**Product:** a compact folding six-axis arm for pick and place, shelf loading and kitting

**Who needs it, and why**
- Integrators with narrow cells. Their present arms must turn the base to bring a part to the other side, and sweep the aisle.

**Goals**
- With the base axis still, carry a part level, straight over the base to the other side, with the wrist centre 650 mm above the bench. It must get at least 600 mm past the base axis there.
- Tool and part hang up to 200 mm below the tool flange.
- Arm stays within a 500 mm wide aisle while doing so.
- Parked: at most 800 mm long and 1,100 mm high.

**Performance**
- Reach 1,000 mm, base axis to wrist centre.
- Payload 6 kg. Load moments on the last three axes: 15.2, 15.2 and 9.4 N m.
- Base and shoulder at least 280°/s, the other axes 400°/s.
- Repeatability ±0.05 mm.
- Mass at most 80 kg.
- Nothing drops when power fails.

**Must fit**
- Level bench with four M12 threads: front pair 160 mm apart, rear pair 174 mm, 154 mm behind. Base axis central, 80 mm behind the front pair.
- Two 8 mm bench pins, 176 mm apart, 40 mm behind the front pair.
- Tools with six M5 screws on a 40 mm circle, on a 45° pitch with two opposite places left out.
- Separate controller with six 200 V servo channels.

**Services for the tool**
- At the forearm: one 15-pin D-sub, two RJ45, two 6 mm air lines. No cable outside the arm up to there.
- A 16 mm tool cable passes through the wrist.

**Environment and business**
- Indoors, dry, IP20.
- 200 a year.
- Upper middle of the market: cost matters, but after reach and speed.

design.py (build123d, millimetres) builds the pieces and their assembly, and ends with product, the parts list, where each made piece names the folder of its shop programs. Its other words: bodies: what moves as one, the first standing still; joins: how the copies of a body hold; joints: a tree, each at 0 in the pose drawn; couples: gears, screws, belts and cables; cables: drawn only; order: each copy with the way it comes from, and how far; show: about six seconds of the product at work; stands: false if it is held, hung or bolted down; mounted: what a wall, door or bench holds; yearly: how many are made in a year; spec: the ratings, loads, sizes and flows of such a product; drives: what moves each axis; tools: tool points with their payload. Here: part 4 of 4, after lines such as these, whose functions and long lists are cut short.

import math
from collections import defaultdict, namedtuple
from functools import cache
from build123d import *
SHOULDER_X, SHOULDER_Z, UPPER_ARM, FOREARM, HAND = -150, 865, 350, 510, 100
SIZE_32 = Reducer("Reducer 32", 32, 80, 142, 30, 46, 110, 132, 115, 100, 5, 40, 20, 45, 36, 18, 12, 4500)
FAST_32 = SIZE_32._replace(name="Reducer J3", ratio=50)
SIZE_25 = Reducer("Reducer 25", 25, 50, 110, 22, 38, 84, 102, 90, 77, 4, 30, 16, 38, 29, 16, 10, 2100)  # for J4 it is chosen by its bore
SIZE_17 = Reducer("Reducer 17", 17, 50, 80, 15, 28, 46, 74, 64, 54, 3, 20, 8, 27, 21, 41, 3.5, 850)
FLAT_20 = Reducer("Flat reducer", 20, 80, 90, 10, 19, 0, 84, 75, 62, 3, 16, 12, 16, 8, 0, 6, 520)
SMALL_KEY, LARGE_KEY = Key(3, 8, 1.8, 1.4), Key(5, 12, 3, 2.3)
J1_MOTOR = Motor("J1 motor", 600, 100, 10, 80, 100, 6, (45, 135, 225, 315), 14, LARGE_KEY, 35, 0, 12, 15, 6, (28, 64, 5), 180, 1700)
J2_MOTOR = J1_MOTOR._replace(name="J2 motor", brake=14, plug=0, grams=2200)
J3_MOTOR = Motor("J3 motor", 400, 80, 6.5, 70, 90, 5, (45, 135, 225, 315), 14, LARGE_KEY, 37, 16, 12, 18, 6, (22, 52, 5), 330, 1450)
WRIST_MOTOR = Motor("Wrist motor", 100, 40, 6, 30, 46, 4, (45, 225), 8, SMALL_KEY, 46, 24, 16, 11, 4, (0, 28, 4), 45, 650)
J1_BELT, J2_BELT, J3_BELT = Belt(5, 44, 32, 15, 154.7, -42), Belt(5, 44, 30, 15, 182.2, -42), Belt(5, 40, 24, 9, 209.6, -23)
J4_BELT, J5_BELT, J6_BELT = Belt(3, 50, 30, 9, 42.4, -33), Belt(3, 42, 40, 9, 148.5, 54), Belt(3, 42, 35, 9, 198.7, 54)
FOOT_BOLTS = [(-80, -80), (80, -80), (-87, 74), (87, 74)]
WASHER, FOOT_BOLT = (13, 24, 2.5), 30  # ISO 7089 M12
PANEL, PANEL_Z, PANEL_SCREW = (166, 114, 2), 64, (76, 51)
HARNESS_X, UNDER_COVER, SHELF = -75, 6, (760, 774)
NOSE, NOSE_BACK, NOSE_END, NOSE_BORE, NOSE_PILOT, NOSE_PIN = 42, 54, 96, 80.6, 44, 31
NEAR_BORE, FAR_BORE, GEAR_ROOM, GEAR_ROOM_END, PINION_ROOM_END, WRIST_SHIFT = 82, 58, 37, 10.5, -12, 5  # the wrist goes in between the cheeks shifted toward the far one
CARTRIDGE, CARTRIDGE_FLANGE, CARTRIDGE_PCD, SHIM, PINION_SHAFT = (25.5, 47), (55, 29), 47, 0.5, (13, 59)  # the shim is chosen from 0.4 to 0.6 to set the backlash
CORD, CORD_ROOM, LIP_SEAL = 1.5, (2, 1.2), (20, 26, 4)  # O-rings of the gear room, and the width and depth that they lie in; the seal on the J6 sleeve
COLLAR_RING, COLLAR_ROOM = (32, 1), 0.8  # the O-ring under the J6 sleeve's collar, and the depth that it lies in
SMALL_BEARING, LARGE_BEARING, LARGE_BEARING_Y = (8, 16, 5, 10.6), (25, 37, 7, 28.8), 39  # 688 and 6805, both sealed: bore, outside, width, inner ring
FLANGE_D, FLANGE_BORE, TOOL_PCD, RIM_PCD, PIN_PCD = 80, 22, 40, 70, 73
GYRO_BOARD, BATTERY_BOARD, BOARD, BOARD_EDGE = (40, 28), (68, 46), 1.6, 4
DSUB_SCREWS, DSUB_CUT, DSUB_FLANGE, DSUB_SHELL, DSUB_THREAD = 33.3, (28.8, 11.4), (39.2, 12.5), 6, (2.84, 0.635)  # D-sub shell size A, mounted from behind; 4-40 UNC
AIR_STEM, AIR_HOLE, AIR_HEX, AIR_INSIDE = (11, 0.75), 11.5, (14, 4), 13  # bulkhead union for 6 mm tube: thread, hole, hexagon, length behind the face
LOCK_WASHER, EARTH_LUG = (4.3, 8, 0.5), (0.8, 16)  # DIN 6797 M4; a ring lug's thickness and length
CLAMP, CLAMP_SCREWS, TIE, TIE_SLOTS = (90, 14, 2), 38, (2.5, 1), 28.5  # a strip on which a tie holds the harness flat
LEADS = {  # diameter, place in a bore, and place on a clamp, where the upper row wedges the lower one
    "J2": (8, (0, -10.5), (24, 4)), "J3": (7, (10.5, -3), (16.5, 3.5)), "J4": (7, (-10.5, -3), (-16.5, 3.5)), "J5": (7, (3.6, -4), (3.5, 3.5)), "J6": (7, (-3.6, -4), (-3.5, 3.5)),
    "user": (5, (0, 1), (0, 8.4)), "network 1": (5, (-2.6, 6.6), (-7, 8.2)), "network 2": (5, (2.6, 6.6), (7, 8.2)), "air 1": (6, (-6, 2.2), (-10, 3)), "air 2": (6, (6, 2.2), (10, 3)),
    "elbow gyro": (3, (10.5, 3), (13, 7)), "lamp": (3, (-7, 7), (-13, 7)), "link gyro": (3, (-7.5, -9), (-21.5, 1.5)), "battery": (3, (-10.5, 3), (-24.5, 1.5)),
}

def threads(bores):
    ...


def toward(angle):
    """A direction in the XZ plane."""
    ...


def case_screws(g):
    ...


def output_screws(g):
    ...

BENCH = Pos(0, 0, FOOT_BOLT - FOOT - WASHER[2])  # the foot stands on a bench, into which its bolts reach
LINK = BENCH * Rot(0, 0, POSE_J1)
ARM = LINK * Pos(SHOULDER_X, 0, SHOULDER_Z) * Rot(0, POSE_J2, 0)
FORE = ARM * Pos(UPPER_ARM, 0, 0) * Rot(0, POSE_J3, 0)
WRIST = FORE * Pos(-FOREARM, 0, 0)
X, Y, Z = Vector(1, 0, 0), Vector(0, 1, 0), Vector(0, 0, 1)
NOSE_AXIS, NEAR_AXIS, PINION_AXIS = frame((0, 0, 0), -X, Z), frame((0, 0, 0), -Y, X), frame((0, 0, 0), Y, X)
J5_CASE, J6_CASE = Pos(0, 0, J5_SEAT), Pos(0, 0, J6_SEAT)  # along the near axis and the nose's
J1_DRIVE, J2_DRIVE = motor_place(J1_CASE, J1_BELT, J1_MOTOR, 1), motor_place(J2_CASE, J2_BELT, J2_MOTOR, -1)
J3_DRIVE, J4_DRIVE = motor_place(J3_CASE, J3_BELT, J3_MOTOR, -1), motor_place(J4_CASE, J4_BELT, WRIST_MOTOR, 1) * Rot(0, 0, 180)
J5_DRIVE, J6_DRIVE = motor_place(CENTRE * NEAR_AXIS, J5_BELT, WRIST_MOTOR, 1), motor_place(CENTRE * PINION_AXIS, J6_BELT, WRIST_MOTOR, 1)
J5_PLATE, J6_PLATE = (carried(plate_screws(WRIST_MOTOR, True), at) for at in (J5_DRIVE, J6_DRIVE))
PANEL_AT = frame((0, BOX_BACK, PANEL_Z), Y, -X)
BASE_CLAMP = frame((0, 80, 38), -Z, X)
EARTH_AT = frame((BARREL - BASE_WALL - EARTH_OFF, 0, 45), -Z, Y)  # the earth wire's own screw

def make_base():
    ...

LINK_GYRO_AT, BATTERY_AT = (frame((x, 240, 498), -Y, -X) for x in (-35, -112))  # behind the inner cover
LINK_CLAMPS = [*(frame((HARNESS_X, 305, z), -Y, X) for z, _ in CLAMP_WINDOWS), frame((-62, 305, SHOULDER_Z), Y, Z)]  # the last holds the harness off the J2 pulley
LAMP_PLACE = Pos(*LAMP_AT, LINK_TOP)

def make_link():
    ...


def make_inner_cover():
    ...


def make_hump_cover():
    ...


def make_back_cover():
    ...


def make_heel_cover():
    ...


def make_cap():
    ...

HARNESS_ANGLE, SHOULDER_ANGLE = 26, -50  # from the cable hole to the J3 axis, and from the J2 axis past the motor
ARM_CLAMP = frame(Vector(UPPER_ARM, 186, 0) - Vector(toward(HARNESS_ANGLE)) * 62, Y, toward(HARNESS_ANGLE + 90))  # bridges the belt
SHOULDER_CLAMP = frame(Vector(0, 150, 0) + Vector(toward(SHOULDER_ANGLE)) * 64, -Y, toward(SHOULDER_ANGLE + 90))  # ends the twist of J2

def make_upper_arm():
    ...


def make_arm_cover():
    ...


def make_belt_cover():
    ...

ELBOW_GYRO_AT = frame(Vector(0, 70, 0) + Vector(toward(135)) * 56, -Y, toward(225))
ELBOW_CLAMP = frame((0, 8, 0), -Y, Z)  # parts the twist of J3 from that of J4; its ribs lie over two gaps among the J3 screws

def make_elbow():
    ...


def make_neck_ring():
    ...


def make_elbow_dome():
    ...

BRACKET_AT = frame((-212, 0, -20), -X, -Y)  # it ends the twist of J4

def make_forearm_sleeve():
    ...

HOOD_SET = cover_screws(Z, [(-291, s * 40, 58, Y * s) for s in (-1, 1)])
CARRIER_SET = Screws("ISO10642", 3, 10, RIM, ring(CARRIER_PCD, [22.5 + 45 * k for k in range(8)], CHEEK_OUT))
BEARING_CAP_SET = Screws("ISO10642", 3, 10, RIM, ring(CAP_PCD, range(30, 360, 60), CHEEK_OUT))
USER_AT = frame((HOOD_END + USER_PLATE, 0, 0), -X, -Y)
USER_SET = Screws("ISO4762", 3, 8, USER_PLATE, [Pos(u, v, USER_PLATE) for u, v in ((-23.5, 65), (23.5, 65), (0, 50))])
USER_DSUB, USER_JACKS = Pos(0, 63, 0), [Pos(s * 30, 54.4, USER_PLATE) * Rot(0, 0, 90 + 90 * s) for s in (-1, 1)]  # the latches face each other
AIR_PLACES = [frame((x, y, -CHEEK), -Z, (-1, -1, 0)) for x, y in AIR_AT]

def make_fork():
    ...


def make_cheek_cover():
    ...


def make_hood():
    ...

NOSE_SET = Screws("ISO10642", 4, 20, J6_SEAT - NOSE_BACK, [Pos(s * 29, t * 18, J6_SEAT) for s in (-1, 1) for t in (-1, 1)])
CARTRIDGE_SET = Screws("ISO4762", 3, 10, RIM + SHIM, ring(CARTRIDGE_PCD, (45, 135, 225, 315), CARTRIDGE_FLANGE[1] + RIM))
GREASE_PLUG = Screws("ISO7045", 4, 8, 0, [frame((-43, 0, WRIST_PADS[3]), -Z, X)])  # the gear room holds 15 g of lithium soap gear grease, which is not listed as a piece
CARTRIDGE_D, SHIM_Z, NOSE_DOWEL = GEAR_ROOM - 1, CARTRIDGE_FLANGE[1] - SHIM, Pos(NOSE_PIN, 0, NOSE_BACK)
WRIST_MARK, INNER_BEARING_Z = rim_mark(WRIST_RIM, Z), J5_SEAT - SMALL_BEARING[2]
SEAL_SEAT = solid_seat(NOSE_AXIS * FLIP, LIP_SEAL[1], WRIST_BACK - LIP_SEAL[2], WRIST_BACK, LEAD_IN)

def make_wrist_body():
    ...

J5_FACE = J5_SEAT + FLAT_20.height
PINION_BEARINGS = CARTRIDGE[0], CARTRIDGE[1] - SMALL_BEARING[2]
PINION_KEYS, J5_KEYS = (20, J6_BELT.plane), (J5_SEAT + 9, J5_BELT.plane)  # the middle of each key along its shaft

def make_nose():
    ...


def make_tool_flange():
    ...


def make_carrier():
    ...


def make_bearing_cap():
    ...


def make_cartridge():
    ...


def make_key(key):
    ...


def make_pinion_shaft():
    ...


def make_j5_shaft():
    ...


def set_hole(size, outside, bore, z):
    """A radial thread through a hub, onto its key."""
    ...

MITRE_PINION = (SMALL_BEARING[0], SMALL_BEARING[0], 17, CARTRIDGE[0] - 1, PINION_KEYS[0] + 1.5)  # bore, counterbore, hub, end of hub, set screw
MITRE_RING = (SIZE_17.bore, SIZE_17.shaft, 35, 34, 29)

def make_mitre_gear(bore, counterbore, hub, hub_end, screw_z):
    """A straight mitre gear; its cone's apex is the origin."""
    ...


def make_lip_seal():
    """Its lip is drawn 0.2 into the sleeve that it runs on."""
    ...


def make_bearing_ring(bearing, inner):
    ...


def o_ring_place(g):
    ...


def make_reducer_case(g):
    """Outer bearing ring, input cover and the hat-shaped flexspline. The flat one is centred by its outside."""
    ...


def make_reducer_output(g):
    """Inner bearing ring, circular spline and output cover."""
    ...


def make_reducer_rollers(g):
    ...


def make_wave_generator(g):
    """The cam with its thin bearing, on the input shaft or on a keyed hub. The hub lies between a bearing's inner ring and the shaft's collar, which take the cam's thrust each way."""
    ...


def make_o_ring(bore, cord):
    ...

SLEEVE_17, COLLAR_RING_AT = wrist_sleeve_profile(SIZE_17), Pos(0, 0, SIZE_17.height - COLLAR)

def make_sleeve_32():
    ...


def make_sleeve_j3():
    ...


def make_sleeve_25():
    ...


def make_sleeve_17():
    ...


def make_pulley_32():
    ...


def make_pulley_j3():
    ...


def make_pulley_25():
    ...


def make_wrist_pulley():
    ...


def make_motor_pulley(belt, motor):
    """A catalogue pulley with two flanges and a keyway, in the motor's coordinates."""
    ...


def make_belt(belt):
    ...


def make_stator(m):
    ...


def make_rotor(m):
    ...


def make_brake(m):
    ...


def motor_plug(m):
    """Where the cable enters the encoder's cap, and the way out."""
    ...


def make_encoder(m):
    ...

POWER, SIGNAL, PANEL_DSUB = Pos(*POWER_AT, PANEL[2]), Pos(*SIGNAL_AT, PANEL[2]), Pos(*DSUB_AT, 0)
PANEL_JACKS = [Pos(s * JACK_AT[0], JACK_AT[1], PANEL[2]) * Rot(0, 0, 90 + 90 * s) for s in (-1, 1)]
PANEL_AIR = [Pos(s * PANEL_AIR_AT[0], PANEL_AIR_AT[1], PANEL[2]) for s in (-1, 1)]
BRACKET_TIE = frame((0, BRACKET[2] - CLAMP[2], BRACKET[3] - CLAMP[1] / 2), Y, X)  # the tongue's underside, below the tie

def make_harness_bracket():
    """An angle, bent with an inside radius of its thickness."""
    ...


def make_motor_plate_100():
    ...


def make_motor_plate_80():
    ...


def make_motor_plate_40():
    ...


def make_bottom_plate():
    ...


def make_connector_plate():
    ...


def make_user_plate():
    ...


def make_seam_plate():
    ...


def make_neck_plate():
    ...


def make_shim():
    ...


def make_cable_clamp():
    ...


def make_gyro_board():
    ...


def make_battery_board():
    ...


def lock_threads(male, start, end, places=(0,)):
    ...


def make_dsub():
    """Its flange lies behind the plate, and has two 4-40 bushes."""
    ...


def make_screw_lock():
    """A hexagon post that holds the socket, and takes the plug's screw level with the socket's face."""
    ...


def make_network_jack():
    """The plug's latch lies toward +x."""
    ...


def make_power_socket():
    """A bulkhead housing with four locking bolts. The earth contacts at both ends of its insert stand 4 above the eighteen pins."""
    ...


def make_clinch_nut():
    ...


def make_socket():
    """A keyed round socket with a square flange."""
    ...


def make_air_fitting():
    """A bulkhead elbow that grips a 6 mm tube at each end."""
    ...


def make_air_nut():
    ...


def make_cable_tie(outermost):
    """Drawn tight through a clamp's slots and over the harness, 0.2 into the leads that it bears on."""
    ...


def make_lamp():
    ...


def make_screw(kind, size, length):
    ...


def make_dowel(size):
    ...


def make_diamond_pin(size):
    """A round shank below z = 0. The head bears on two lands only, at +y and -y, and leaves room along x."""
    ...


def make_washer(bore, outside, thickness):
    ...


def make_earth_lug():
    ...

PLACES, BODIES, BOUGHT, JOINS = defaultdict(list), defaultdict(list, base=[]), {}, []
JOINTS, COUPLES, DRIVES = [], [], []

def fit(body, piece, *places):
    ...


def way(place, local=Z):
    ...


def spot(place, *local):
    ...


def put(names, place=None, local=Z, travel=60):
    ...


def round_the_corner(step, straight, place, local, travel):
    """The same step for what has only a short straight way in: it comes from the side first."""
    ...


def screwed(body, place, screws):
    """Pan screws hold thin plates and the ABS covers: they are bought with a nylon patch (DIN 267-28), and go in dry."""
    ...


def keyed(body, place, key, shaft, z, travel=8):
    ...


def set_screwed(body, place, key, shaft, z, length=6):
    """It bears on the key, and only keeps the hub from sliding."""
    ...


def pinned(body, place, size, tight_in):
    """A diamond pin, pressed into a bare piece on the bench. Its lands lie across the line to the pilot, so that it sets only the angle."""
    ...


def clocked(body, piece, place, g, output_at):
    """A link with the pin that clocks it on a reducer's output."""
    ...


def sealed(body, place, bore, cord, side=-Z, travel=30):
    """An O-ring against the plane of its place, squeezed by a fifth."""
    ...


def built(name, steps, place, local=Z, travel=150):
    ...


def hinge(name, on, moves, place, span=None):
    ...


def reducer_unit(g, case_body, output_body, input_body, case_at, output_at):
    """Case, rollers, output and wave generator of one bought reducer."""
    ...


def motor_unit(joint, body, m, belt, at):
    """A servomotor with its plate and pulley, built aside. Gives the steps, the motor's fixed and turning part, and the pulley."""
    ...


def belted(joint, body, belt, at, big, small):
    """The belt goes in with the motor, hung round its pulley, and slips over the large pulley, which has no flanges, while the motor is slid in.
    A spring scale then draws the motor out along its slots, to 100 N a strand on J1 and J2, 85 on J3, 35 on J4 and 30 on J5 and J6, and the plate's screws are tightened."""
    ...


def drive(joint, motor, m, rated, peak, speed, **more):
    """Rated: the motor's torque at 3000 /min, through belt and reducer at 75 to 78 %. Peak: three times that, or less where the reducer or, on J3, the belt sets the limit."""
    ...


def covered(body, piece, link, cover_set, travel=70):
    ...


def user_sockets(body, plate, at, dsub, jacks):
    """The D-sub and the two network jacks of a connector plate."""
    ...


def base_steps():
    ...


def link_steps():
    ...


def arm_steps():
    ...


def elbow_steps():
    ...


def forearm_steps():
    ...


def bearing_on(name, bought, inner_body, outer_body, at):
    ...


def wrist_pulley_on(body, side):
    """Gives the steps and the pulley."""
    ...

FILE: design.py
def wrist_steps():
    near, far, nose = WRIST * NEAR_AXIS, WRIST * PINION_AXIS, WRIST * NOSE_AXIS
    j5, j6 = near * J5_CASE, nose * J6_CASE
    hinge("J5", "forearm", "wrist", j5, (-125, 125))
    hinge("J5 input", "forearm", "J5 input", j5)
    hinge("J6", "wrist", "flange", nose * Pos(0, 0, HAND), (-360, 360))
    hinge("J6 wave generator", "wrist", "J6 wave generator", j6)
    hinge("J6 input", "wrist", "J6 input", far * Pos(0, 0, CARTRIDGE[0]))

    # J5: the reducer's case turns with the wrist, its output ring stands on the carrier in the near cheek. The input shaft has a bearing in each.
    unit, body, seal = reducer_unit(FLAT_20, "wrist", "forearm", "J5 input", j5, j5), fit("wrist", "Wrist body", WRIST), fit("wrist", "Lip seal", WRIST * SEAL_SEAT.at)
    COUPLES.append({"follows": "J5 input", "drive": "J5", "ratio": -FLAT_20.ratio, "between": [unit[3], unit[0]], "unit": True})
    JOINS.append([seal[0], body[0], "press"])
    inner, outer = (bearing_on("Input bearing", "BEARING 688", "J5 input", on, near * Pos(0, 0, z)) for on, z in (("wrist", INNER_BEARING_Z), ("forearm", J5_FACE)))
    wrist = [put(body), pinned("wrist", nose * NOSE_DOWEL, 3, body[0]), put(seal, nose, -Z, 10), screwed("wrist", WRIST, GREASE_PLUG),
             put(inner, near, travel=30), put(unit, near), screwed("wrist", j5, case_screws(FLAT_20))]
    shaft = [put(fit("J5 input", "J5 shaft", near)), keyed("J5 input", near, SMALL_KEY, SMALL_BEARING[0], J5_KEYS[0])]
    pulley_steps, j5_pulley = wrist_pulley_on("J5 input", near)
    steps = [{"group": "wrist body", "steps": wrist}, round_the_corner(put(["@wrist body"], far), WRIST_SHIFT, WRIST, -X, 120), *built("J5 shaft", shaft, near, travel=45),
             *built("carrier", [put(fit("forearm", "Carrier", near)), put(outer, near, -Z, 15)], near, travel=30), screwed("forearm", j5, output_screws(FLAT_20)),
             screwed("forearm", near, CARRIER_SET), *pulley_steps]

    # The J6 pinion runs in a cartridge, which is also the wrist's trunnion in the far cheek. Its sealed bearings and its O-ring close the gear room on this side.
    inner, outer = (bearing_on("Input bearing", "BEARING 688", "J6 input", "wrist", far * Pos(0, 0, z)) for z in PINION_BEARINGS)
    gear, shaft = fit("J6 input", "Mitre pinion", far), fit("J6 input", "Pinion shaft", far)
    cartridge = [put(fit("wrist", "Cartridge", far)), put(fit("wrist", "Shim", far * Pos(0, 0, SHIM_Z)), far, -Z, 10), sealed("wrist", far * Pos(0, 0, CARTRIDGE_FLANGE[1] - CORD_ROOM[1]), CARTRIDGE_D, CORD),
                 put(inner, far, -Z, 10), put(outer, far, Z, 10), put(shaft, far, travel=50), keyed("J6 input", far, SMALL_KEY, SMALL_BEARING[0], PINION_KEYS[0]), put(gear, far, -Z, 20),
                 set_screwed("J6 input", far, SMALL_KEY, SMALL_BEARING[0], MITRE_PINION[4], 3)]
    trunnion = bearing_on("Wrist bearing", "BEARING 6805", "wrist", "forearm", far * Pos(0, 0, LARGE_BEARING_Y))
    pulley_steps, j6_pulley = wrist_pulley_on("J6 input", far)
    steps += [*built("pinion cartridge", cartridge, far, travel=60), screwed("wrist", far, CARTRIDGE_SET), put(trunnion, far, travel=30), put(fit("forearm", "Bearing cap", far), far, travel=30),
              screwed("forearm", far, BEARING_CAP_SET), *pulley_steps]

    # J6: the ring gear sits on the hollow input shaft, and the sleeve runs through the lip seal at the back of the wrist.
    unit, wheel = reducer_unit(SIZE_17, "wrist", "flange", "J6 wave generator", j6, j6), fit("J6 wave generator", "Mitre ring gear", nose)
    COUPLES.append({"follows": "J6 wave generator", "drive": "J6", "ratio": SIZE_17.ratio + 1, "between": [unit[3], unit[2]], "unit": True})
    COUPLES.append({"follows": "J6 input", "drive": "J6 wave generator", "ratio": -1, "between": [gear[0], wheel[0]]})
    reducer = [put(unit), sealed("wrist", j6, *o_ring_place(SIZE_17), travel=50), keyed("J6 wave generator", nose, SMALL_KEY, SIZE_17.shaft, MITRE_RING[4]), put(wheel, nose, -Z, 20),
               set_screwed("J6 wave generator", nose, SMALL_KEY, SIZE_17.shaft, MITRE_RING[4], 3)]
    sleeve = [put(fit("flange", "Sleeve 17", j6)), sealed("flange", j6 * COLLAR_RING_AT, *COLLAR_RING, travel=135)]
    steps += [sealed("wrist", nose * Pos(0, 0, NOSE_BACK - CORD_ROOM[1]), NOSE_PILOT, CORD, Z),
              put(fit("wrist", "Nose", nose), nose, travel=20), screwed("wrist", nose, NOSE_SET), *built("J6 reducer", reducer, nose, travel=100), screwed("wrist", j6, case_screws(SIZE_17)),
              *built("J6 sleeve", sleeve, nose, travel=145), *built("tool flange", clocked("flange", "Tool flange", nose, SIZE_17, j6), nose, travel=20),
              screwed("flange", j6, output_screws(SIZE_17))]

    for joint, belt, side, motor, plate, big, rating, more in (("J5", J5_BELT, near, J5_DRIVE, J5_PLATE, j5_pulley, (20, 51, 450), {}), ("J6", J6_BELT, far, J6_DRIVE, J6_PLATE, j6_pulley, (14, 42, 537.8), {"with": "J5"})):
        motor_steps, parts, small = motor_unit(joint, "forearm", WRIST_MOTOR, belt, FORE * motor)
        drive(joint, parts, WRIST_MOTOR, *rating, **more)
        steps += [*built(f"{joint} motor", motor_steps, FORE * motor, travel=110), belted(joint, "forearm", belt, side, big, small), screwed("forearm", FORE, plate)]
    return steps


def user_steps():
    at = FORE * USER_AT
    plate = fit("forearm", "User plate", at)
    steps = [*built("user plate", [put(plate), *user_sockets("forearm", plate[0], at, USER_DSUB, USER_JACKS)], at, travel=30), screwed("forearm", at, USER_SET)]
    return [*steps, *covered("forearm", "Hood", FORE, HOOD_SET, 30)]


ORDER = base_steps() + link_steps() + arm_steps() + elbow_steps() + forearm_steps()


def placed(piece, shape):
    return [place * shape for place in PLACES[piece]]


# ================================================================ the harness
ROUND, GATHERED, FLAT = (0, 0), (0.3, 1), (1, 1)  # how far the leads have gone, across and up, from their places in a bore to those on a clamp


def on_clamp(at, direction):
    """A station on a clamp's face."""
    return (at * Pos(0, 0, CLAMP[2])).position, direction, Plane(at).z_dir, FLAT


# Stations of the trunk from the base out: body, its frame, point, direction, the bundle's upper side, and its shape there.
# A clamp stands on each side of every joint, so that no span takes the twist of two joints, and none ends in a plug.
TO_J3, PAST_J2 = Vector(toward(HARNESS_ANGLE)), Vector(toward(SHOULDER_ANGLE))
TRUNK = {
    "base clamp": ("base", BENCH, *on_clamp(BASE_CLAMP, -Y)),
    "J1 in": ("base", BENCH, (0, 0, 98), Z, -Y, ROUND),
    "J1 out": ("link 1", LINK, (0, 0, 208), Z, -Y, ROUND),
    "drum": ("link 1", LINK, (-8, 55, 252), Y, Z, ROUND),
    "knee": ("link 1", LINK, (-55, 205, 270), (-0.2, 0.9, 0.4), Z, ROUND),
    "heel": ("link 1", LINK, (HARNESS_X, 299, 376), Z, -Y, FLAT),
    "lower clamp": ("link 1", LINK, *on_clamp(LINK_CLAMPS[0], Z)),
    "upper clamp": ("link 1", LINK, *on_clamp(LINK_CLAMPS[1], Z)),
    "under motor": ("link 1", LINK, (-48, 296, 612), (0.7, 0, 0.7), -Y, ROUND),
    "beside motor": ("link 1", LINK, (-5, 293, 680), (0.15, 0, 1), (1, -1, 0), ROUND),
    "shelf": ("link 1", LINK, (-4, 292, 775), Z, X, ROUND),
    "top clamp": ("link 1", LINK, *on_clamp(LINK_CLAMPS[2], -X)),
    "over J2": ("link 1", LINK, (-127, 310.5, SHOULDER_Z), -X, Y, GATHERED),
    "J2 in": ("link 1", LINK, (SHOULDER_X - 6, 287, SHOULDER_Z), -Y, -X, ROUND),
    "J2 out": ("upper arm", ARM, (0, 192, 0), -Y, -PAST_J2, ROUND),
    "shoulder clamp": ("upper arm", ARM, *on_clamp(SHOULDER_CLAMP, PAST_J2)),
    "beside J3 motor": ("upper arm", ARM, (135, 138, -57), X, (0, -1, -1), ROUND),
    "waist": ("upper arm", ARM, (195, 143, -53), (0.95, 0.3, 0), -Z, ROUND),
    "web": ("upper arm", ARM, (238, 170, -52), (0.7, 0.7, 0.1), (-1, 1, -1), ROUND),
    "arm clamp": ("upper arm", ARM, *on_clamp(ARM_CLAMP, TO_J3)),
    "over J3": ("upper arm", ARM, Vector(UPPER_ARM, 194.5, 0) - TO_J3 * 25, TO_J3, Y, GATHERED),
    "J3 in": ("upper arm", ARM, Vector(UPPER_ARM, 170, 0) + TO_J3 * 5, -Y, TO_J3, ROUND),
    "J3 out": ("elbow", FORE, (0, 98, 0), -Y, X, ROUND),
    "loop": ("elbow", FORE, (36, 32, 0), -Y, X, ROUND),
    "elbow clamp": ("elbow", FORE, *on_clamp(ELBOW_CLAMP, -X)),
    "J4 in": ("elbow", FORE, (-66, 0, 0), -X, -Y, ROUND),
    "J4 out": ("forearm", FORE, (-168, 0, 0), -X, Z, ROUND),
    "bracket": ("forearm", FORE, *on_clamp(BRACKET_AT * BRACKET_TIE, -X)),
}


def point(body, place, at, direction):
    return [body, spot(place, *Vector(at)), way(place, Vector(direction).normalized())]


def trunk(lead, last):
    """One lead's places in the bundle, up to a station."""
    points = []
    for body, place, at, direction, upper, shape in list(TRUNK.values())[:list(TRUNK).index(last) + 1]:
        along, (u, v) = Vector(direction).normalized(), (a + share * (b - a) for share, a, b in zip(shape, *LEADS[lead][1:]))
        across = along.cross(Vector(upper)).normalized()
        points.append(point(body, place, Vector(at) + across * u + across.cross(along) * v, along))
    return points


def route(body, place, *rows):
    return [point(body, place, at, direction) for at, direction in rows]


def from_panel(at, depth, u=0, v=0):
    """A cable's start behind a socket of the connector plate."""
    return [point("base", BENCH * PANEL_AT * at, (u, v, -depth), -Z)]


def beside_motor(side, x, z):
    """From the upper sockets, down past the J1 motor."""
    return route("base", BENCH, ((side * x, 160, z), (0, -0.8, -0.6)))


def to_motor(body, link, at, m):
    plug, out = motor_plug(m)
    return [point(body, link * at, plug, -out)]


def to_user_plate(at, depth):
    y = -at.position.X
    return [point("forearm", FORE, (-270, y * 0.6, 28), (-0.6, y / 120, 0.8)), point("forearm", FORE * USER_AT * at, (0, 0, -depth), Z)]


def to_air_fitting(at):
    return [point("forearm", FORE, at.position + Vector(22, 0, AIR_INSIDE + 22), -X), point("forearm", FORE * at, (0, 0, -AIR_INSIDE), Z)]


def to_board(body, place, size):
    return [point(body, place, (0, size[1] / 2 - 2, BOARD + 2), -Y)]


def cable(lead, finish, start, last, *end):
    return {"d": LEADS[lead][0], "finish": finish, "through": [*start, *trunk(lead, last), *(p for part in end for p in part)]}


# Rails, all from the controller. Its two-channel stop circuit first ramps the axes down; then, or when the mains fail, it cuts the amplifiers, whose relays
# short each motor's phases through resistors, and lets the brakes fall in. That dynamic braking stops J1, which bears no weight and has no brake:
#   200 V three-phase, one amplifier a motor, one 16 A pin of the power socket a phase: J1, J2 4.9 A (12 A at the peak), J3 2.8 A (6.7 A), J4 to J6 1 A (3.2 A each)
#   protective earth, through the power socket's two leading contacts, whose screw terminals take the base's 1.5 mm2 wire and the motors' earth cores
#   24 V 0.4 A for each brake of J2 to J6, and 24 V 20 mA for the lamp, through the signal socket: 6 pins and a return
#   5 V 1.5 A and data for six absolute encoders and two gyro boards, through the signal socket: 18 pins; 3.6 V from the battery board keeps the encoders' turn count
# Each motor has one lead with its phases, earth, brake pair and screened encoder pairs; its earth core also earths the link that carries it.
# From clamp to clamp across J1 to J4 no electric lead has a jacket: its fine-stranded ETFE cores and screened pairs, 2 across at most, lie loose and greased in a braided sleeve
# of the lead's diameter, so that each twists and bends by itself. Each such span is tied with 6 of slack.
# Fuses and the overload trip of each motor are in the controller's amplifiers; the motors have none of their own. The user's lines pass straight through.
# The harness is one piece: it is threaded before its contacts are clipped into their housings, and drawn back through a joint for a new belt.
CABLES = [
    {"d": LEADS["J2"][0], "finish": "orange rubber", "through": from_panel(POWER, 8, -24, 10) + route("base", BENCH, ((60, 115, 55), (-0.2, -1, 0)), ((26, 89, 56), (-1, 0.1, 0))) + to_motor("base", BENCH, J1_DRIVE, J1_MOTOR)},
    cable("J2", "orange rubber", from_panel(POWER, 8, -14, -5), "lower clamp", route("link 1", LINK, ((-66, 256, 560), (-0.2, -0.6, 0.8))), to_motor("link 1", LINK, J2_DRIVE, J2_MOTOR)),
    cable("J3", "orange rubber", from_panel(POWER, 8, -5, -5), "shoulder clamp", route("upper arm", ARM, ((69, 125, -65), (0.7, -0.6, 0.4))), to_motor("upper arm", ARM, J3_DRIVE, J3_MOTOR)),
    cable("J4", "orange rubber", from_panel(POWER, 8, 21, -5), "elbow clamp", route("elbow", FORE, ((-29, 2, -44), -Z), ((-6, 4, -70), (0.9, 0, -0.1)), ((22, -5, -52), (0.2, -0.4, 0.7))), to_motor("elbow", FORE, J4_DRIVE, WRIST_MOTOR)),
    cable("J5", "orange rubber", from_panel(POWER, 8, 4, -5), "bracket", route("forearm", FORE, ((-307, 26, 27), (-1, 0, -0.2))), to_motor("forearm", FORE, J5_DRIVE, WRIST_MOTOR)),
    cable("J6", "orange rubber", from_panel(POWER, 8, 12, -5), "bracket", route("forearm", FORE, ((-275, -27, -21), (-0.9, -0.4, -0.2))), to_motor("forearm", FORE, J6_DRIVE, WRIST_MOTOR)),
    cable("user", "grey rubber", from_panel(PANEL_DSUB, 8) + beside_motor(-1, 42, 46), "bracket", to_user_plate(USER_DSUB, 8)),
    *(cable(f"network {k}", "blue rubber", from_panel(start, 12) + beside_motor(side, 60, 62), "bracket", to_user_plate(end, 12)) for k, start, end, side in zip((2, 1), PANEL_JACKS, USER_JACKS, (1, -1))),
    *(cable(f"air {k}", "white plastic", from_panel(start, AIR_INSIDE) + beside_motor(side, 72, 66), "bracket", to_air_fitting(end)) for k, start, end, side in zip((2, 1), PANEL_AIR, AIR_PLACES, (1, -1))),
    cable("lamp", "black rubber", from_panel(SIGNAL, 9, 0, -5), "shelf", route("link 1", LINK, ((-15, 262, 835), (-0.1, -0.7, 0.7)), ((-40, 243, 900), (-0.4, 0, 0.9))), [point("link 1", LINK * LAMP_PLACE, (0, 0, -12), Z)]),
    cable("link gyro", "black rubber", from_panel(SIGNAL, 9, 0, 5), "lower clamp", route("link 1", LINK, ((-60, 254, 445), (0.5, -0.85, 0))), to_board("link 1", LINK * LINK_GYRO_AT, GYRO_BOARD)),
    cable("elbow gyro", "black rubber", from_panel(SIGNAL, 9, -5, 0), "elbow clamp", route("elbow", FORE, ((-20, 30, 20), Y)), to_board("elbow", FORE * ELBOW_GYRO_AT, GYRO_BOARD)),
    cable("battery", "red rubber", from_panel(SIGNAL, 9, 5, 0), "lower clamp", route("link 1", LINK, ((-105, 254, 445), -Y)), to_board("link 1", LINK * BATTERY_AT, BATTERY_BOARD)),
    {"d": 3, "finish": "green rubber", "through": from_panel(POWER, 8, -24, -10) + route("base", BENCH, ((48, 80, 22), -Y), ((52, 48, 32), (0.4, -1, 0.3))) + [point("base", BENCH * EARTH_AT, (EARTH_LUG[1], 0, 3), -X)]},
]

if __name__ == "__main__":
    assembly = Compound(children=[
        PLACES["Base"][0] * make_base(),  # Base-1
        *placed("Reducer 32 case", make_reducer_case(SIZE_32)),  # Reducer 32 case
        *placed("Reducer 32 rollers", make_reducer_rollers(SIZE_32)),  # Reducer 32 rollers
        *placed("Reducer 32 output", make_reducer_output(SIZE_32)),  # Reducer 32 output
        *placed("Reducer 32 wave generator", make_wave_generator(SIZE_32)),  # Reducer 32 wave generator
        *placed("Pulley 32", make_pulley_32()),  # Pulley 32
        *placed("Diamond pin 5", make_diamond_pin(5)),  # Diamond pin 5
        *placed("O-ring 116", make_o_ring(*o_ring_place(SIZE_32))),  # O-ring 116
        *placed("Key 5x12", make_key(LARGE_KEY)),  # Key 5x12
        PLACES["J1 motor stator"][0] * make_stator(J1_MOTOR),  # J1 motor stator-1
        PLACES["J1 motor rotor"][0] * make_rotor(J1_MOTOR),  # J1 motor rotor-1
        PLACES["J1 motor encoder"][0] * make_encoder(J1_MOTOR),  # J1 motor encoder-1
        PLACES["Motor pulley 32"][0] * make_motor_pulley(J1_BELT, J1_MOTOR),  # Motor pulley 32-1
        *placed("Motor plate 100", make_motor_plate_100()),  # Motor plate 100
        PLACES["J1 belt"][0] * make_belt(J1_BELT),  # J1 belt-1
        *placed("Sleeve 32", make_sleeve_32()),  # Sleeve 32
        PLACES["Lock washer"][0] * make_washer(*LOCK_WASHER),  # Lock washer-1
        PLACES["Earth lug"][0] * make_earth_lug(),  # Earth lug-1
        *placed("Cable clamp", make_cable_clamp()),  # Cable clamp
        *placed("Long cable tie", make_cable_tie("J2")),  # Long cable tie
        *placed("Cable tie", make_cable_tie("J3")),  # Cable tie
        PLACES["Connector plate"][0] * make_connector_plate(),  # Connector plate-1
        *placed("Network jack", make_network_jack()),  # Network jack
        *placed("D-sub socket", make_dsub()),  # D-sub socket
        *placed("Screw lock", make_screw_lock()),  # Screw lock
        *placed("Clinch nut", make_clinch_nut()),  # Clinch nut
        PLACES["Power socket"][0] * make_power_socket(),  # Power socket-1
        PLACES["Signal socket"][0] * make_socket(),  # Signal socket-1
        *placed("Air fitting", make_air_fitting()),  # Air fitting
        *placed("Air nut", make_air_nut()),  # Air nut
        PLACES["Bottom plate"][0] * make_bottom_plate(),  # Bottom plate-1
        *placed("Washer", make_washer(*WASHER)),  # Washer
        PLACES["Link 1"][0] * make_link(),  # Link 1-1
        PLACES["J2 motor stator"][0] * make_stator(J2_MOTOR),  # J2 motor stator-1
        PLACES["J2 motor rotor"][0] * make_rotor(J2_MOTOR),  # J2 motor rotor-1
        PLACES["J2 motor encoder"][0] * make_encoder(J2_MOTOR),  # J2 motor encoder-1
        PLACES["J2 motor brake"][0] * make_brake(J2_MOTOR),  # J2 motor brake-1
        PLACES["Motor pulley 30"][0] * make_motor_pulley(J2_BELT, J2_MOTOR),  # Motor pulley 30-1
        PLACES["J2 belt"][0] * make_belt(J2_BELT),  # J2 belt-1
        *placed("Gyro board", make_gyro_board()),  # Gyro board
        PLACES["Battery board"][0] * make_battery_board(),  # Battery board-1
        PLACES["Lamp"][0] * make_lamp(),  # Lamp-1
        PLACES["Heel cover"][0] * make_heel_cover(),  # Heel cover-1
        PLACES["Inner cover"][0] * make_inner_cover(),  # Inner cover-1
        PLACES["Hump cover"][0] * make_hump_cover(),  # Hump cover-1
        PLACES["Back cover"][0] * make_back_cover(),  # Back cover-1
        PLACES["Cap"][0] * make_cap(),  # Cap-1
        PLACES["Upper arm"][0] * make_upper_arm(),  # Upper arm-1
        PLACES["Reducer J3 case"][0] * make_reducer_case(FAST_32),  # Reducer J3 case-1
        PLACES["Reducer J3 rollers"][0] * make_reducer_rollers(FAST_32),  # Reducer J3 rollers-1
        PLACES["Reducer J3 output"][0] * make_reducer_output(FAST_32),  # Reducer J3 output-1
        PLACES["Reducer J3 wave generator"][0] * make_wave_generator(FAST_32),  # Reducer J3 wave generator-1
        PLACES["Pulley J3"][0] * make_pulley_j3(),  # Pulley J3-1
        PLACES["J3 motor stator"][0] * make_stator(J3_MOTOR),  # J3 motor stator-1
        PLACES["J3 motor rotor"][0] * make_rotor(J3_MOTOR),  # J3 motor rotor-1
        PLACES["J3 motor encoder"][0] * make_encoder(J3_MOTOR),  # J3 motor encoder-1
        PLACES["J3 motor brake"][0] * make_brake(J3_MOTOR),  # J3 motor brake-1
        PLACES["Motor pulley 24"][0] * make_motor_pulley(J3_BELT, J3_MOTOR),  # Motor pulley 24-1
        PLACES["Motor plate 80"][0] * make_motor_plate_80(),  # Motor plate 80-1
        PLACES["J3 belt"][0] * make_belt(J3_BELT),  # J3 belt-1
        PLACES["Sleeve J3"][0] * make_sleeve_j3(),  # Sleeve J3-1
        PLACES["Belt cover"][0] * make_belt_cover(),  # Belt cover-1
        PLACES["Arm cover"][0] * make_arm_cover(),  # Arm cover-1
        PLACES["Elbow"][0] * make_elbow(),  # Elbow-1
        PLACES["Reducer 25 case"][0] * make_reducer_case(SIZE_25),  # Reducer 25 case-1
        PLACES["Reducer 25 rollers"][0] * make_reducer_rollers(SIZE_25),  # Reducer 25 rollers-1
        PLACES["Reducer 25 output"][0] * make_reducer_output(SIZE_25),  # Reducer 25 output-1
        PLACES["Reducer 25 wave generator"][0] * make_wave_generator(SIZE_25),  # Reducer 25 wave generator-1
        PLACES["Pulley 25"][0] * make_pulley_25(),  # Pulley 25-1
        *placed("Diamond pin 4", make_diamond_pin(4)),  # Diamond pin 4
        PLACES["O-ring 90"][0] * make_o_ring(*o_ring_place(SIZE_25)),  # O-ring 90-1
        *placed("Wrist motor stator", make_stator(WRIST_MOTOR)),  # Wrist motor stator
        *placed("Wrist motor rotor", make_rotor(WRIST_MOTOR)),  # Wrist motor rotor
        *placed("Wrist motor encoder", make_encoder(WRIST_MOTOR)),  # Wrist motor encoder
        *placed("Wrist motor brake", make_brake(WRIST_MOTOR)),  # Wrist motor brake
        *placed("Key 3x8", make_key(SMALL_KEY)),  # Key 3x8
        PLACES["Motor pulley 30 fine"][0] * make_motor_pulley(J4_BELT, WRIST_MOTOR),  # Motor pulley 30 fine-1
        *placed("Motor plate 40", make_motor_plate_40()),  # Motor plate 40
        PLACES["J4 belt"][0] * make_belt(J4_BELT),  # J4 belt-1
        PLACES["Sleeve 25"][0] * make_sleeve_25(),  # Sleeve 25-1
        PLACES["Neck ring"][0] * make_neck_ring(),  # Neck ring-1
        *placed("Neck plate", make_neck_plate()),  # Neck plate
        *placed("Seam plate", make_seam_plate()),  # Seam plate
        PLACES["Elbow dome"][0] * make_elbow_dome(),  # Elbow dome-1
        PLACES["Forearm sleeve"][0] * make_forearm_sleeve(),  # Forearm sleeve-1
        PLACES["Harness bracket"][0] * make_harness_bracket(),  # Harness bracket-1
        PLACES["Fork"][0] * make_fork(),  # Fork-1
        PLACES["Flat reducer case"][0] * make_reducer_case(FLAT_20),  # Flat reducer case-1
        PLACES["Flat reducer rollers"][0] * make_reducer_rollers(FLAT_20),  # Flat reducer rollers-1
        PLACES["Flat reducer output"][0] * make_reducer_output(FLAT_20),  # Flat reducer output-1
        PLACES["Flat reducer wave generator"][0] * make_wave_generator(FLAT_20),  # Flat reducer wave generator-1
        *placed("Wrist pulley", make_wrist_pulley()),  # Wrist pulley
        PLACES["Wrist body"][0] * make_wrist_body(),  # Wrist body-1
        PLACES["Lip seal"][0] * make_lip_seal(),  # Lip seal-1
        PLACES["J5 shaft"][0] * make_j5_shaft(),  # J5 shaft-1
        PLACES["Carrier"][0] * make_carrier(),  # Carrier-1

        PLACES["Dowel 3"][0] * make_dowel(3),  # Dowel 3-1
        *placed("Diamond pin 3", make_diamond_pin(3)),  # Diamond pin 3
        *placed("Input bearing inner ring", make_bearing_ring(SMALL_BEARING, True)),  # Input bearing inner ring
        *placed("Input bearing outer ring", make_bearing_ring(SMALL_BEARING, False)),  # Input bearing outer ring
        PLACES["Mitre pinion"][0] * make_mitre_gear(*MITRE_PINION),  # Mitre pinion-1
        PLACES["Pinion shaft"][0] * make_pinion_shaft(),  # Pinion shaft-1
        PLACES["Cartridge"][0] * make_cartridge(),  # Cartridge-1
        PLACES["Shim"][0] * make_shim(),  # Shim-1
        PLACES["O-ring 36"][0] * make_o_ring(CARTRIDGE_D, CORD),  # O-ring 36-1
        PLACES["Wrist bearing inner ring"][0] * make_bearing_ring(LARGE_BEARING, True),  # Wrist bearing inner ring-1
        PLACES["Wrist bearing outer ring"][0] * make_bearing_ring(LARGE_BEARING, False),  # Wrist bearing outer ring-1
        PLACES["Bearing cap"][0] * make_bearing_cap(),  # Bearing cap-1
        PLACES["Reducer 17 case"][0] * make_reducer_case(SIZE_17),  # Reducer 17 case-1
        PLACES["Reducer 17 rollers"][0] * make_reducer_rollers(SIZE_17),  # Reducer 17 rollers-1
        PLACES["Reducer 17 output"][0] * make_reducer_output(SIZE_17),  # Reducer 17 output-1
        PLACES["Reducer 17 wave generator"][0] * make_wave_generator(SIZE_17),  # Reducer 17 wave generator-1
        PLACES["Mitre ring gear"][0] * make_mitre_gear(*MITRE_RING),  # Mitre ring gear-1
        PLACES["O-ring 52"][0] * make_o_ring(*o_ring_place(SIZE_17)),  # O-ring 52-1
        PLACES["O-ring 44"][0] * make_o_ring(NOSE_PILOT, CORD),  # O-ring 44-1
        PLACES["Nose"][0] * make_nose(),  # Nose-1
        PLACES["Sleeve 17"][0] * make_sleeve_17(),  # Sleeve 17-1
        PLACES["O-ring 32"][0] * make_o_ring(*COLLAR_RING),  # O-ring 32-1
        PLACES["Tool flange"][0] * make_tool_flange(),  # Tool flange-1
        PLACES["Motor pulley 40 fine"][0] * make_motor_pulley(J5_BELT, WRIST_MOTOR),  # Motor pulley 40 fine-1
        PLACES["J5 belt"][0] * make_belt(J5_BELT),  # J5 belt-1
        PLACES["Motor pulley 35 fine"][0] * make_motor_pulley(J6_BELT, WRIST_MOTOR),  # Motor pulley 35 fine-1
        PLACES["J6 belt"][0] * make_belt(J6_BELT),  # J6 belt-1
        PLACES["User plate"][0] * make_user_plate(),  # User plate-1
        PLACES["Hood"][0] * make_hood(),  # Hood-1
        *placed("Cheek cover", make_cheek_cover()),  # Cheek cover
        *placed("Cap screw M3x8", make_screw("ISO4762", 3, 8)),  # Cap screw M3x8
        *placed("Cap screw M3x10", make_screw("ISO4762", 3, 10)),  # Cap screw M3x10
        *placed("Cap screw M3x12", make_screw("ISO4762", 3, 12)),  # Cap screw M3x12
        *placed("Cap screw M3x16", make_screw("ISO4762", 3, 16)),  # Cap screw M3x16
        *placed("Cap screw M3x20", make_screw("ISO4762", 3, 20)),  # Cap screw M3x20
        *placed("Cap screw M4x10", make_screw("ISO4762", 4, 10)),  # Cap screw M4x10
        *placed("Cap screw M4x12", make_screw("ISO10644", 4, 12)),  # Cap screw M4x12
        *placed("Cap screw M4x16", make_screw("ISO4762", 4, 16)),  # Cap screw M4x16
        *placed("Cap screw M4x30", make_screw("ISO4762", 4, 30)),  # Cap screw M4x30
        *placed("Cap screw M5x12", make_screw("ISO4762", 5, 12)),  # Cap screw M5x12
        *placed("Cap screw M5x16", make_screw("ISO10644", 5, 16)),  # Cap screw M5x16
        *placed("Cap screw M5x20", make_screw("ISO4762", 5, 20)),  # Cap screw M5x20
        *placed("Cap screw M5x40", make_screw("ISO4762", 5, 40)),  # Cap screw M5x40
        *placed("Cap screw M6x16", make_screw("ISO4762", 6, 16)),  # Cap screw M6x16
        *placed("Cap screw M12x30", make_screw("ISO4762", 12, 30)),  # Cap screw M12x30
        *placed("Pan screw M3x6", make_screw("ISO7045", 3, 6)),  # Pan screw M3x6
        *placed("Pan screw M3x8", make_screw("ISO7045", 3, 8)),  # Pan screw M3x8
        *placed("Pan screw M4x8", make_screw("ISO7045", 4, 8)),  # Pan screw M4x8
        *placed("Pan screw M4x10", make_screw("ISO7045", 4, 10)),  # Pan screw M4x10
        *placed("Pan screw M4x12", make_screw("ISO7045", 4, 12)),  # Pan screw M4x12
        *placed("Set screw M3x3", make_screw("ISO4026", 3, 3)),  # Set screw M3x3
        *placed("Set screw M3x6", make_screw("ISO4026", 3, 6)),  # Set screw M3x6
        *placed("Set screw M5x6", make_screw("ISO4026", 5, 6)),  # Set screw M5x6
        *placed("Sunk screw M3x10", make_screw("ISO10642", 3, 10)),  # Sunk screw M3x10
        *placed("Sunk screw M3x12", make_screw("ISO10642", 3, 12)),  # Sunk screw M3x12
        *placed("Sunk screw M4x20", make_screw("ISO10642", 4, 20)),  # Sunk screw M4x20
    ])

PAINT, PLASTIC = "#e3e7e3 paint", "#e3e7e3 plastic"
MADE = [
    ("aluminium A356", PAINT, ["Base", "Link 1", "Upper arm", "Elbow", "Forearm sleeve", "Fork", "Wrist body"]),  # the foundry brings them to T6 before they are milled; that is no step here
    ("aluminium 6061-T6", PAINT, ["Neck ring", "Nose"]),
    ("ABS", PLASTIC, ["Cap", "Heel cover", "Inner cover", "Hump cover", "Back cover", "Arm cover", "Belt cover", "Elbow dome", "Hood", "Cheek cover"]),
    ("aluminium 6061-T6", "aluminium", ["Pulley 32", "Pulley J3", "Pulley 25", "Wrist pulley", "Carrier", "Bearing cap"]),
    ("stainless steel 303", "stainless steel", ["Tool flange", "Cartridge", "Pinion shaft", "J5 shaft"]),
    ("acetal (POM)", "black plastic", ["Sleeve 32", "Sleeve J3", "Sleeve 25", "Sleeve 17"]),
    ("mild steel S235", "zinc steel", ["Motor plate 100", "Motor plate 80", "Motor plate 40", "Bottom plate", "Connector plate", "Cable clamp", "Harness bracket"]),
    ("stainless steel 304", "stainless steel", ["User plate", "Neck plate", "Seam plate", "Shim"]),
    ("FR4", "green", ["Gyro board", "Battery board"]),
]
FITTINGS = {
    "Washer": {"bought": "ISO7089 M12"},
    "Lock washer": {"bought": "toothed lock washer DIN 6797 A 4.3", "finish": "zinc steel", "material": "spring steel"},
    "Earth lug": {"bought": "crimp ring lug M4 for a 1.5 mm2 earth wire", "finish": "tin", "material": "copper"},
    "Mitre pinion": {"bought": "mitre gear m1.25 z26, hardened, bore 8 with keyway", "finish": "blackened steel", "material": "steel", "threads": threads([set_hole(3, MITRE_PINION[2], MITRE_PINION[1], MITRE_PINION[4])])},
    "Mitre ring gear": {"bought": "mitre gear m1.25 z26, hardened, bore 27 with keyway", "finish": "blackened steel", "material": "steel", "threads": threads([set_hole(3, MITRE_RING[2], MITRE_RING[1], MITRE_RING[4])])},
    "D-sub socket": {"bought": "D-sub socket 15 pin, shell A, 1 A", "finish": "dark grey plastic", "material": "PBT", "grams": 10, "threads": lock_threads(False, 0, -4, (-DSUB_SCREWS / 2, DSUB_SCREWS / 2))},
    "Screw lock": {"bought": "D-sub female screw lock 4-40 UNC", "finish": "nickel", "material": "brass", "threads": lock_threads(True, 0, -PANEL[2] - 4) + lock_threads(False, DSUB_SHELL - PANEL[2], 0.6)},
    "Clinch nut": {"bought": "CLINCH M4"},
    "Network jack": {"bought": "RJ45 snap-in jack Cat 5e for 2 mm panel", "finish": "nickel", "material": "PC", "grams": 8},
    "Power socket": {"bought": "heavy-duty socket size 10B, 18 crimp pins 16 A 500 V to 4 mm2, leading earth contacts with M4 terminals", "finish": "grey paint", "material": "aluminium", "grams": 190},
    "Signal socket": {"bought": "socket MIL-DTL-26482 16-26, key W, 26 pins 7.5 A 600 V", "finish": "nickel", "material": "brass", "grams": 40},
    "Air fitting": {"bought": "one-touch bulkhead elbow union for 6 mm tube, M11x0.75, 1 MPa", "finish": "dark grey plastic", "material": "brass", "grams": 14,
                    "threads": [{"male": True, "d": AIR_STEM[0], "pitch": AIR_STEM[1], "from": [0, 0, 0], "to": [0, 0, 2 - AIR_INSIDE]}]},
    "Air nut": {"bought": "bulkhead nut M11x0.75", "finish": "nickel", "material": "brass", "threads": [{"male": False, "d": AIR_STEM[0], "pitch": AIR_STEM[1], "from": [0, 0, 0], "to": [0, 0, AIR_HEX[1]]}]},
    "Cable tie": {"bought": "cable tie 2.5 x 160", "finish": "black plastic", "material": "PA6"},
    "Long cable tie": {"bought": "cable tie 2.5 x 200", "finish": "black plastic", "material": "PA6"},
    "Lip seal": {"bought": "rotary shaft seal 20 x 26 x 4", "finish": "black rubber", "material": "rubber NBR", "grams": 2},
    "Lamp": {"bought": "LED signal lamp amber 24 V 0.5 W, M8", "finish": "#f0a020 plastic", "material": "PC", "grams": 6, "threads": [{"male": True, "d": 8, "pitch": 1.25, "from": [0, 0, 0], "to": [0, 0, -12]}]},
}

product = {
    "name": "A1000S folding six-axis robot",
    "yearly": 200,
    "pieces": {**{name: {"folder": name.lower().replace(" ", "_"), "material": material, "finish": finish} for material, finish, names in MADE for name in names}, **BOUGHT, **FITTINGS},
    "bodies": dict(BODIES),
    "joins": JOINS,
    "joints": JOINTS,
    "couples": COUPLES,
    "drives": DRIVES,
    "tools": [{"on": "Tool flange-1", "at": spot(WRIST, -HAND, 0, 0), "payload_kg": 6}],
    "cables": CABLES,
    "order": ORDER,
    "stands": False,
    "mounted": ["Base-1", *(f"Cap screw M12x{FOOT_BOLT}-{k + 1}" for k in range(len(FOOT_BOLTS)))],
    "show": [
        {"move": {"J1": -45, "J2": -68, "J3": 70, "J4": 0, "J5": 68, "J6": 90}, "seconds": 1.1},
        {"move": {"J1": -45, "J2": -78, "J3": 90, "J4": 0, "J5": 58, "J6": 90}, "seconds": 0.4},
        {"move": {"J1": -10, "J2": 30, "J3": -50, "J4": 0, "J5": 0, "J6": -90}, "seconds": 1.2},
        {"move": {"J1": 60, "J2": 115, "J3": -125, "J4": 180, "J5": 10, "J6": -200}, "seconds": 1.2},
        {"move": {"J1": 60, "J2": 150, "J3": -185, "J4": 180, "J5": -15, "J6": -200}, "seconds": 0.6},
        {"move": {"J1": 0, "J2": 0, "J3": 0, "J4": 0, "J5": 0, "J6": 0}, "seconds": 1.6},
    ],
    "spec": {
        "grams": 69000, "volts": 200, "ip": 20, "mates": [["Tool flange-1", f"PCD {TOOL_PCD}"]],
        "loads": [{"on": "Tool flange-1", "newtons": 60, "way": [0, 0, -1], "at": spot(WRIST, -HAND, 0, 0)}, *({"joint": j, "newton_metres": t} for j, t in (("J4", 15.2), ("J5", 15.2), ("J6", 9.4)))],
    },
}
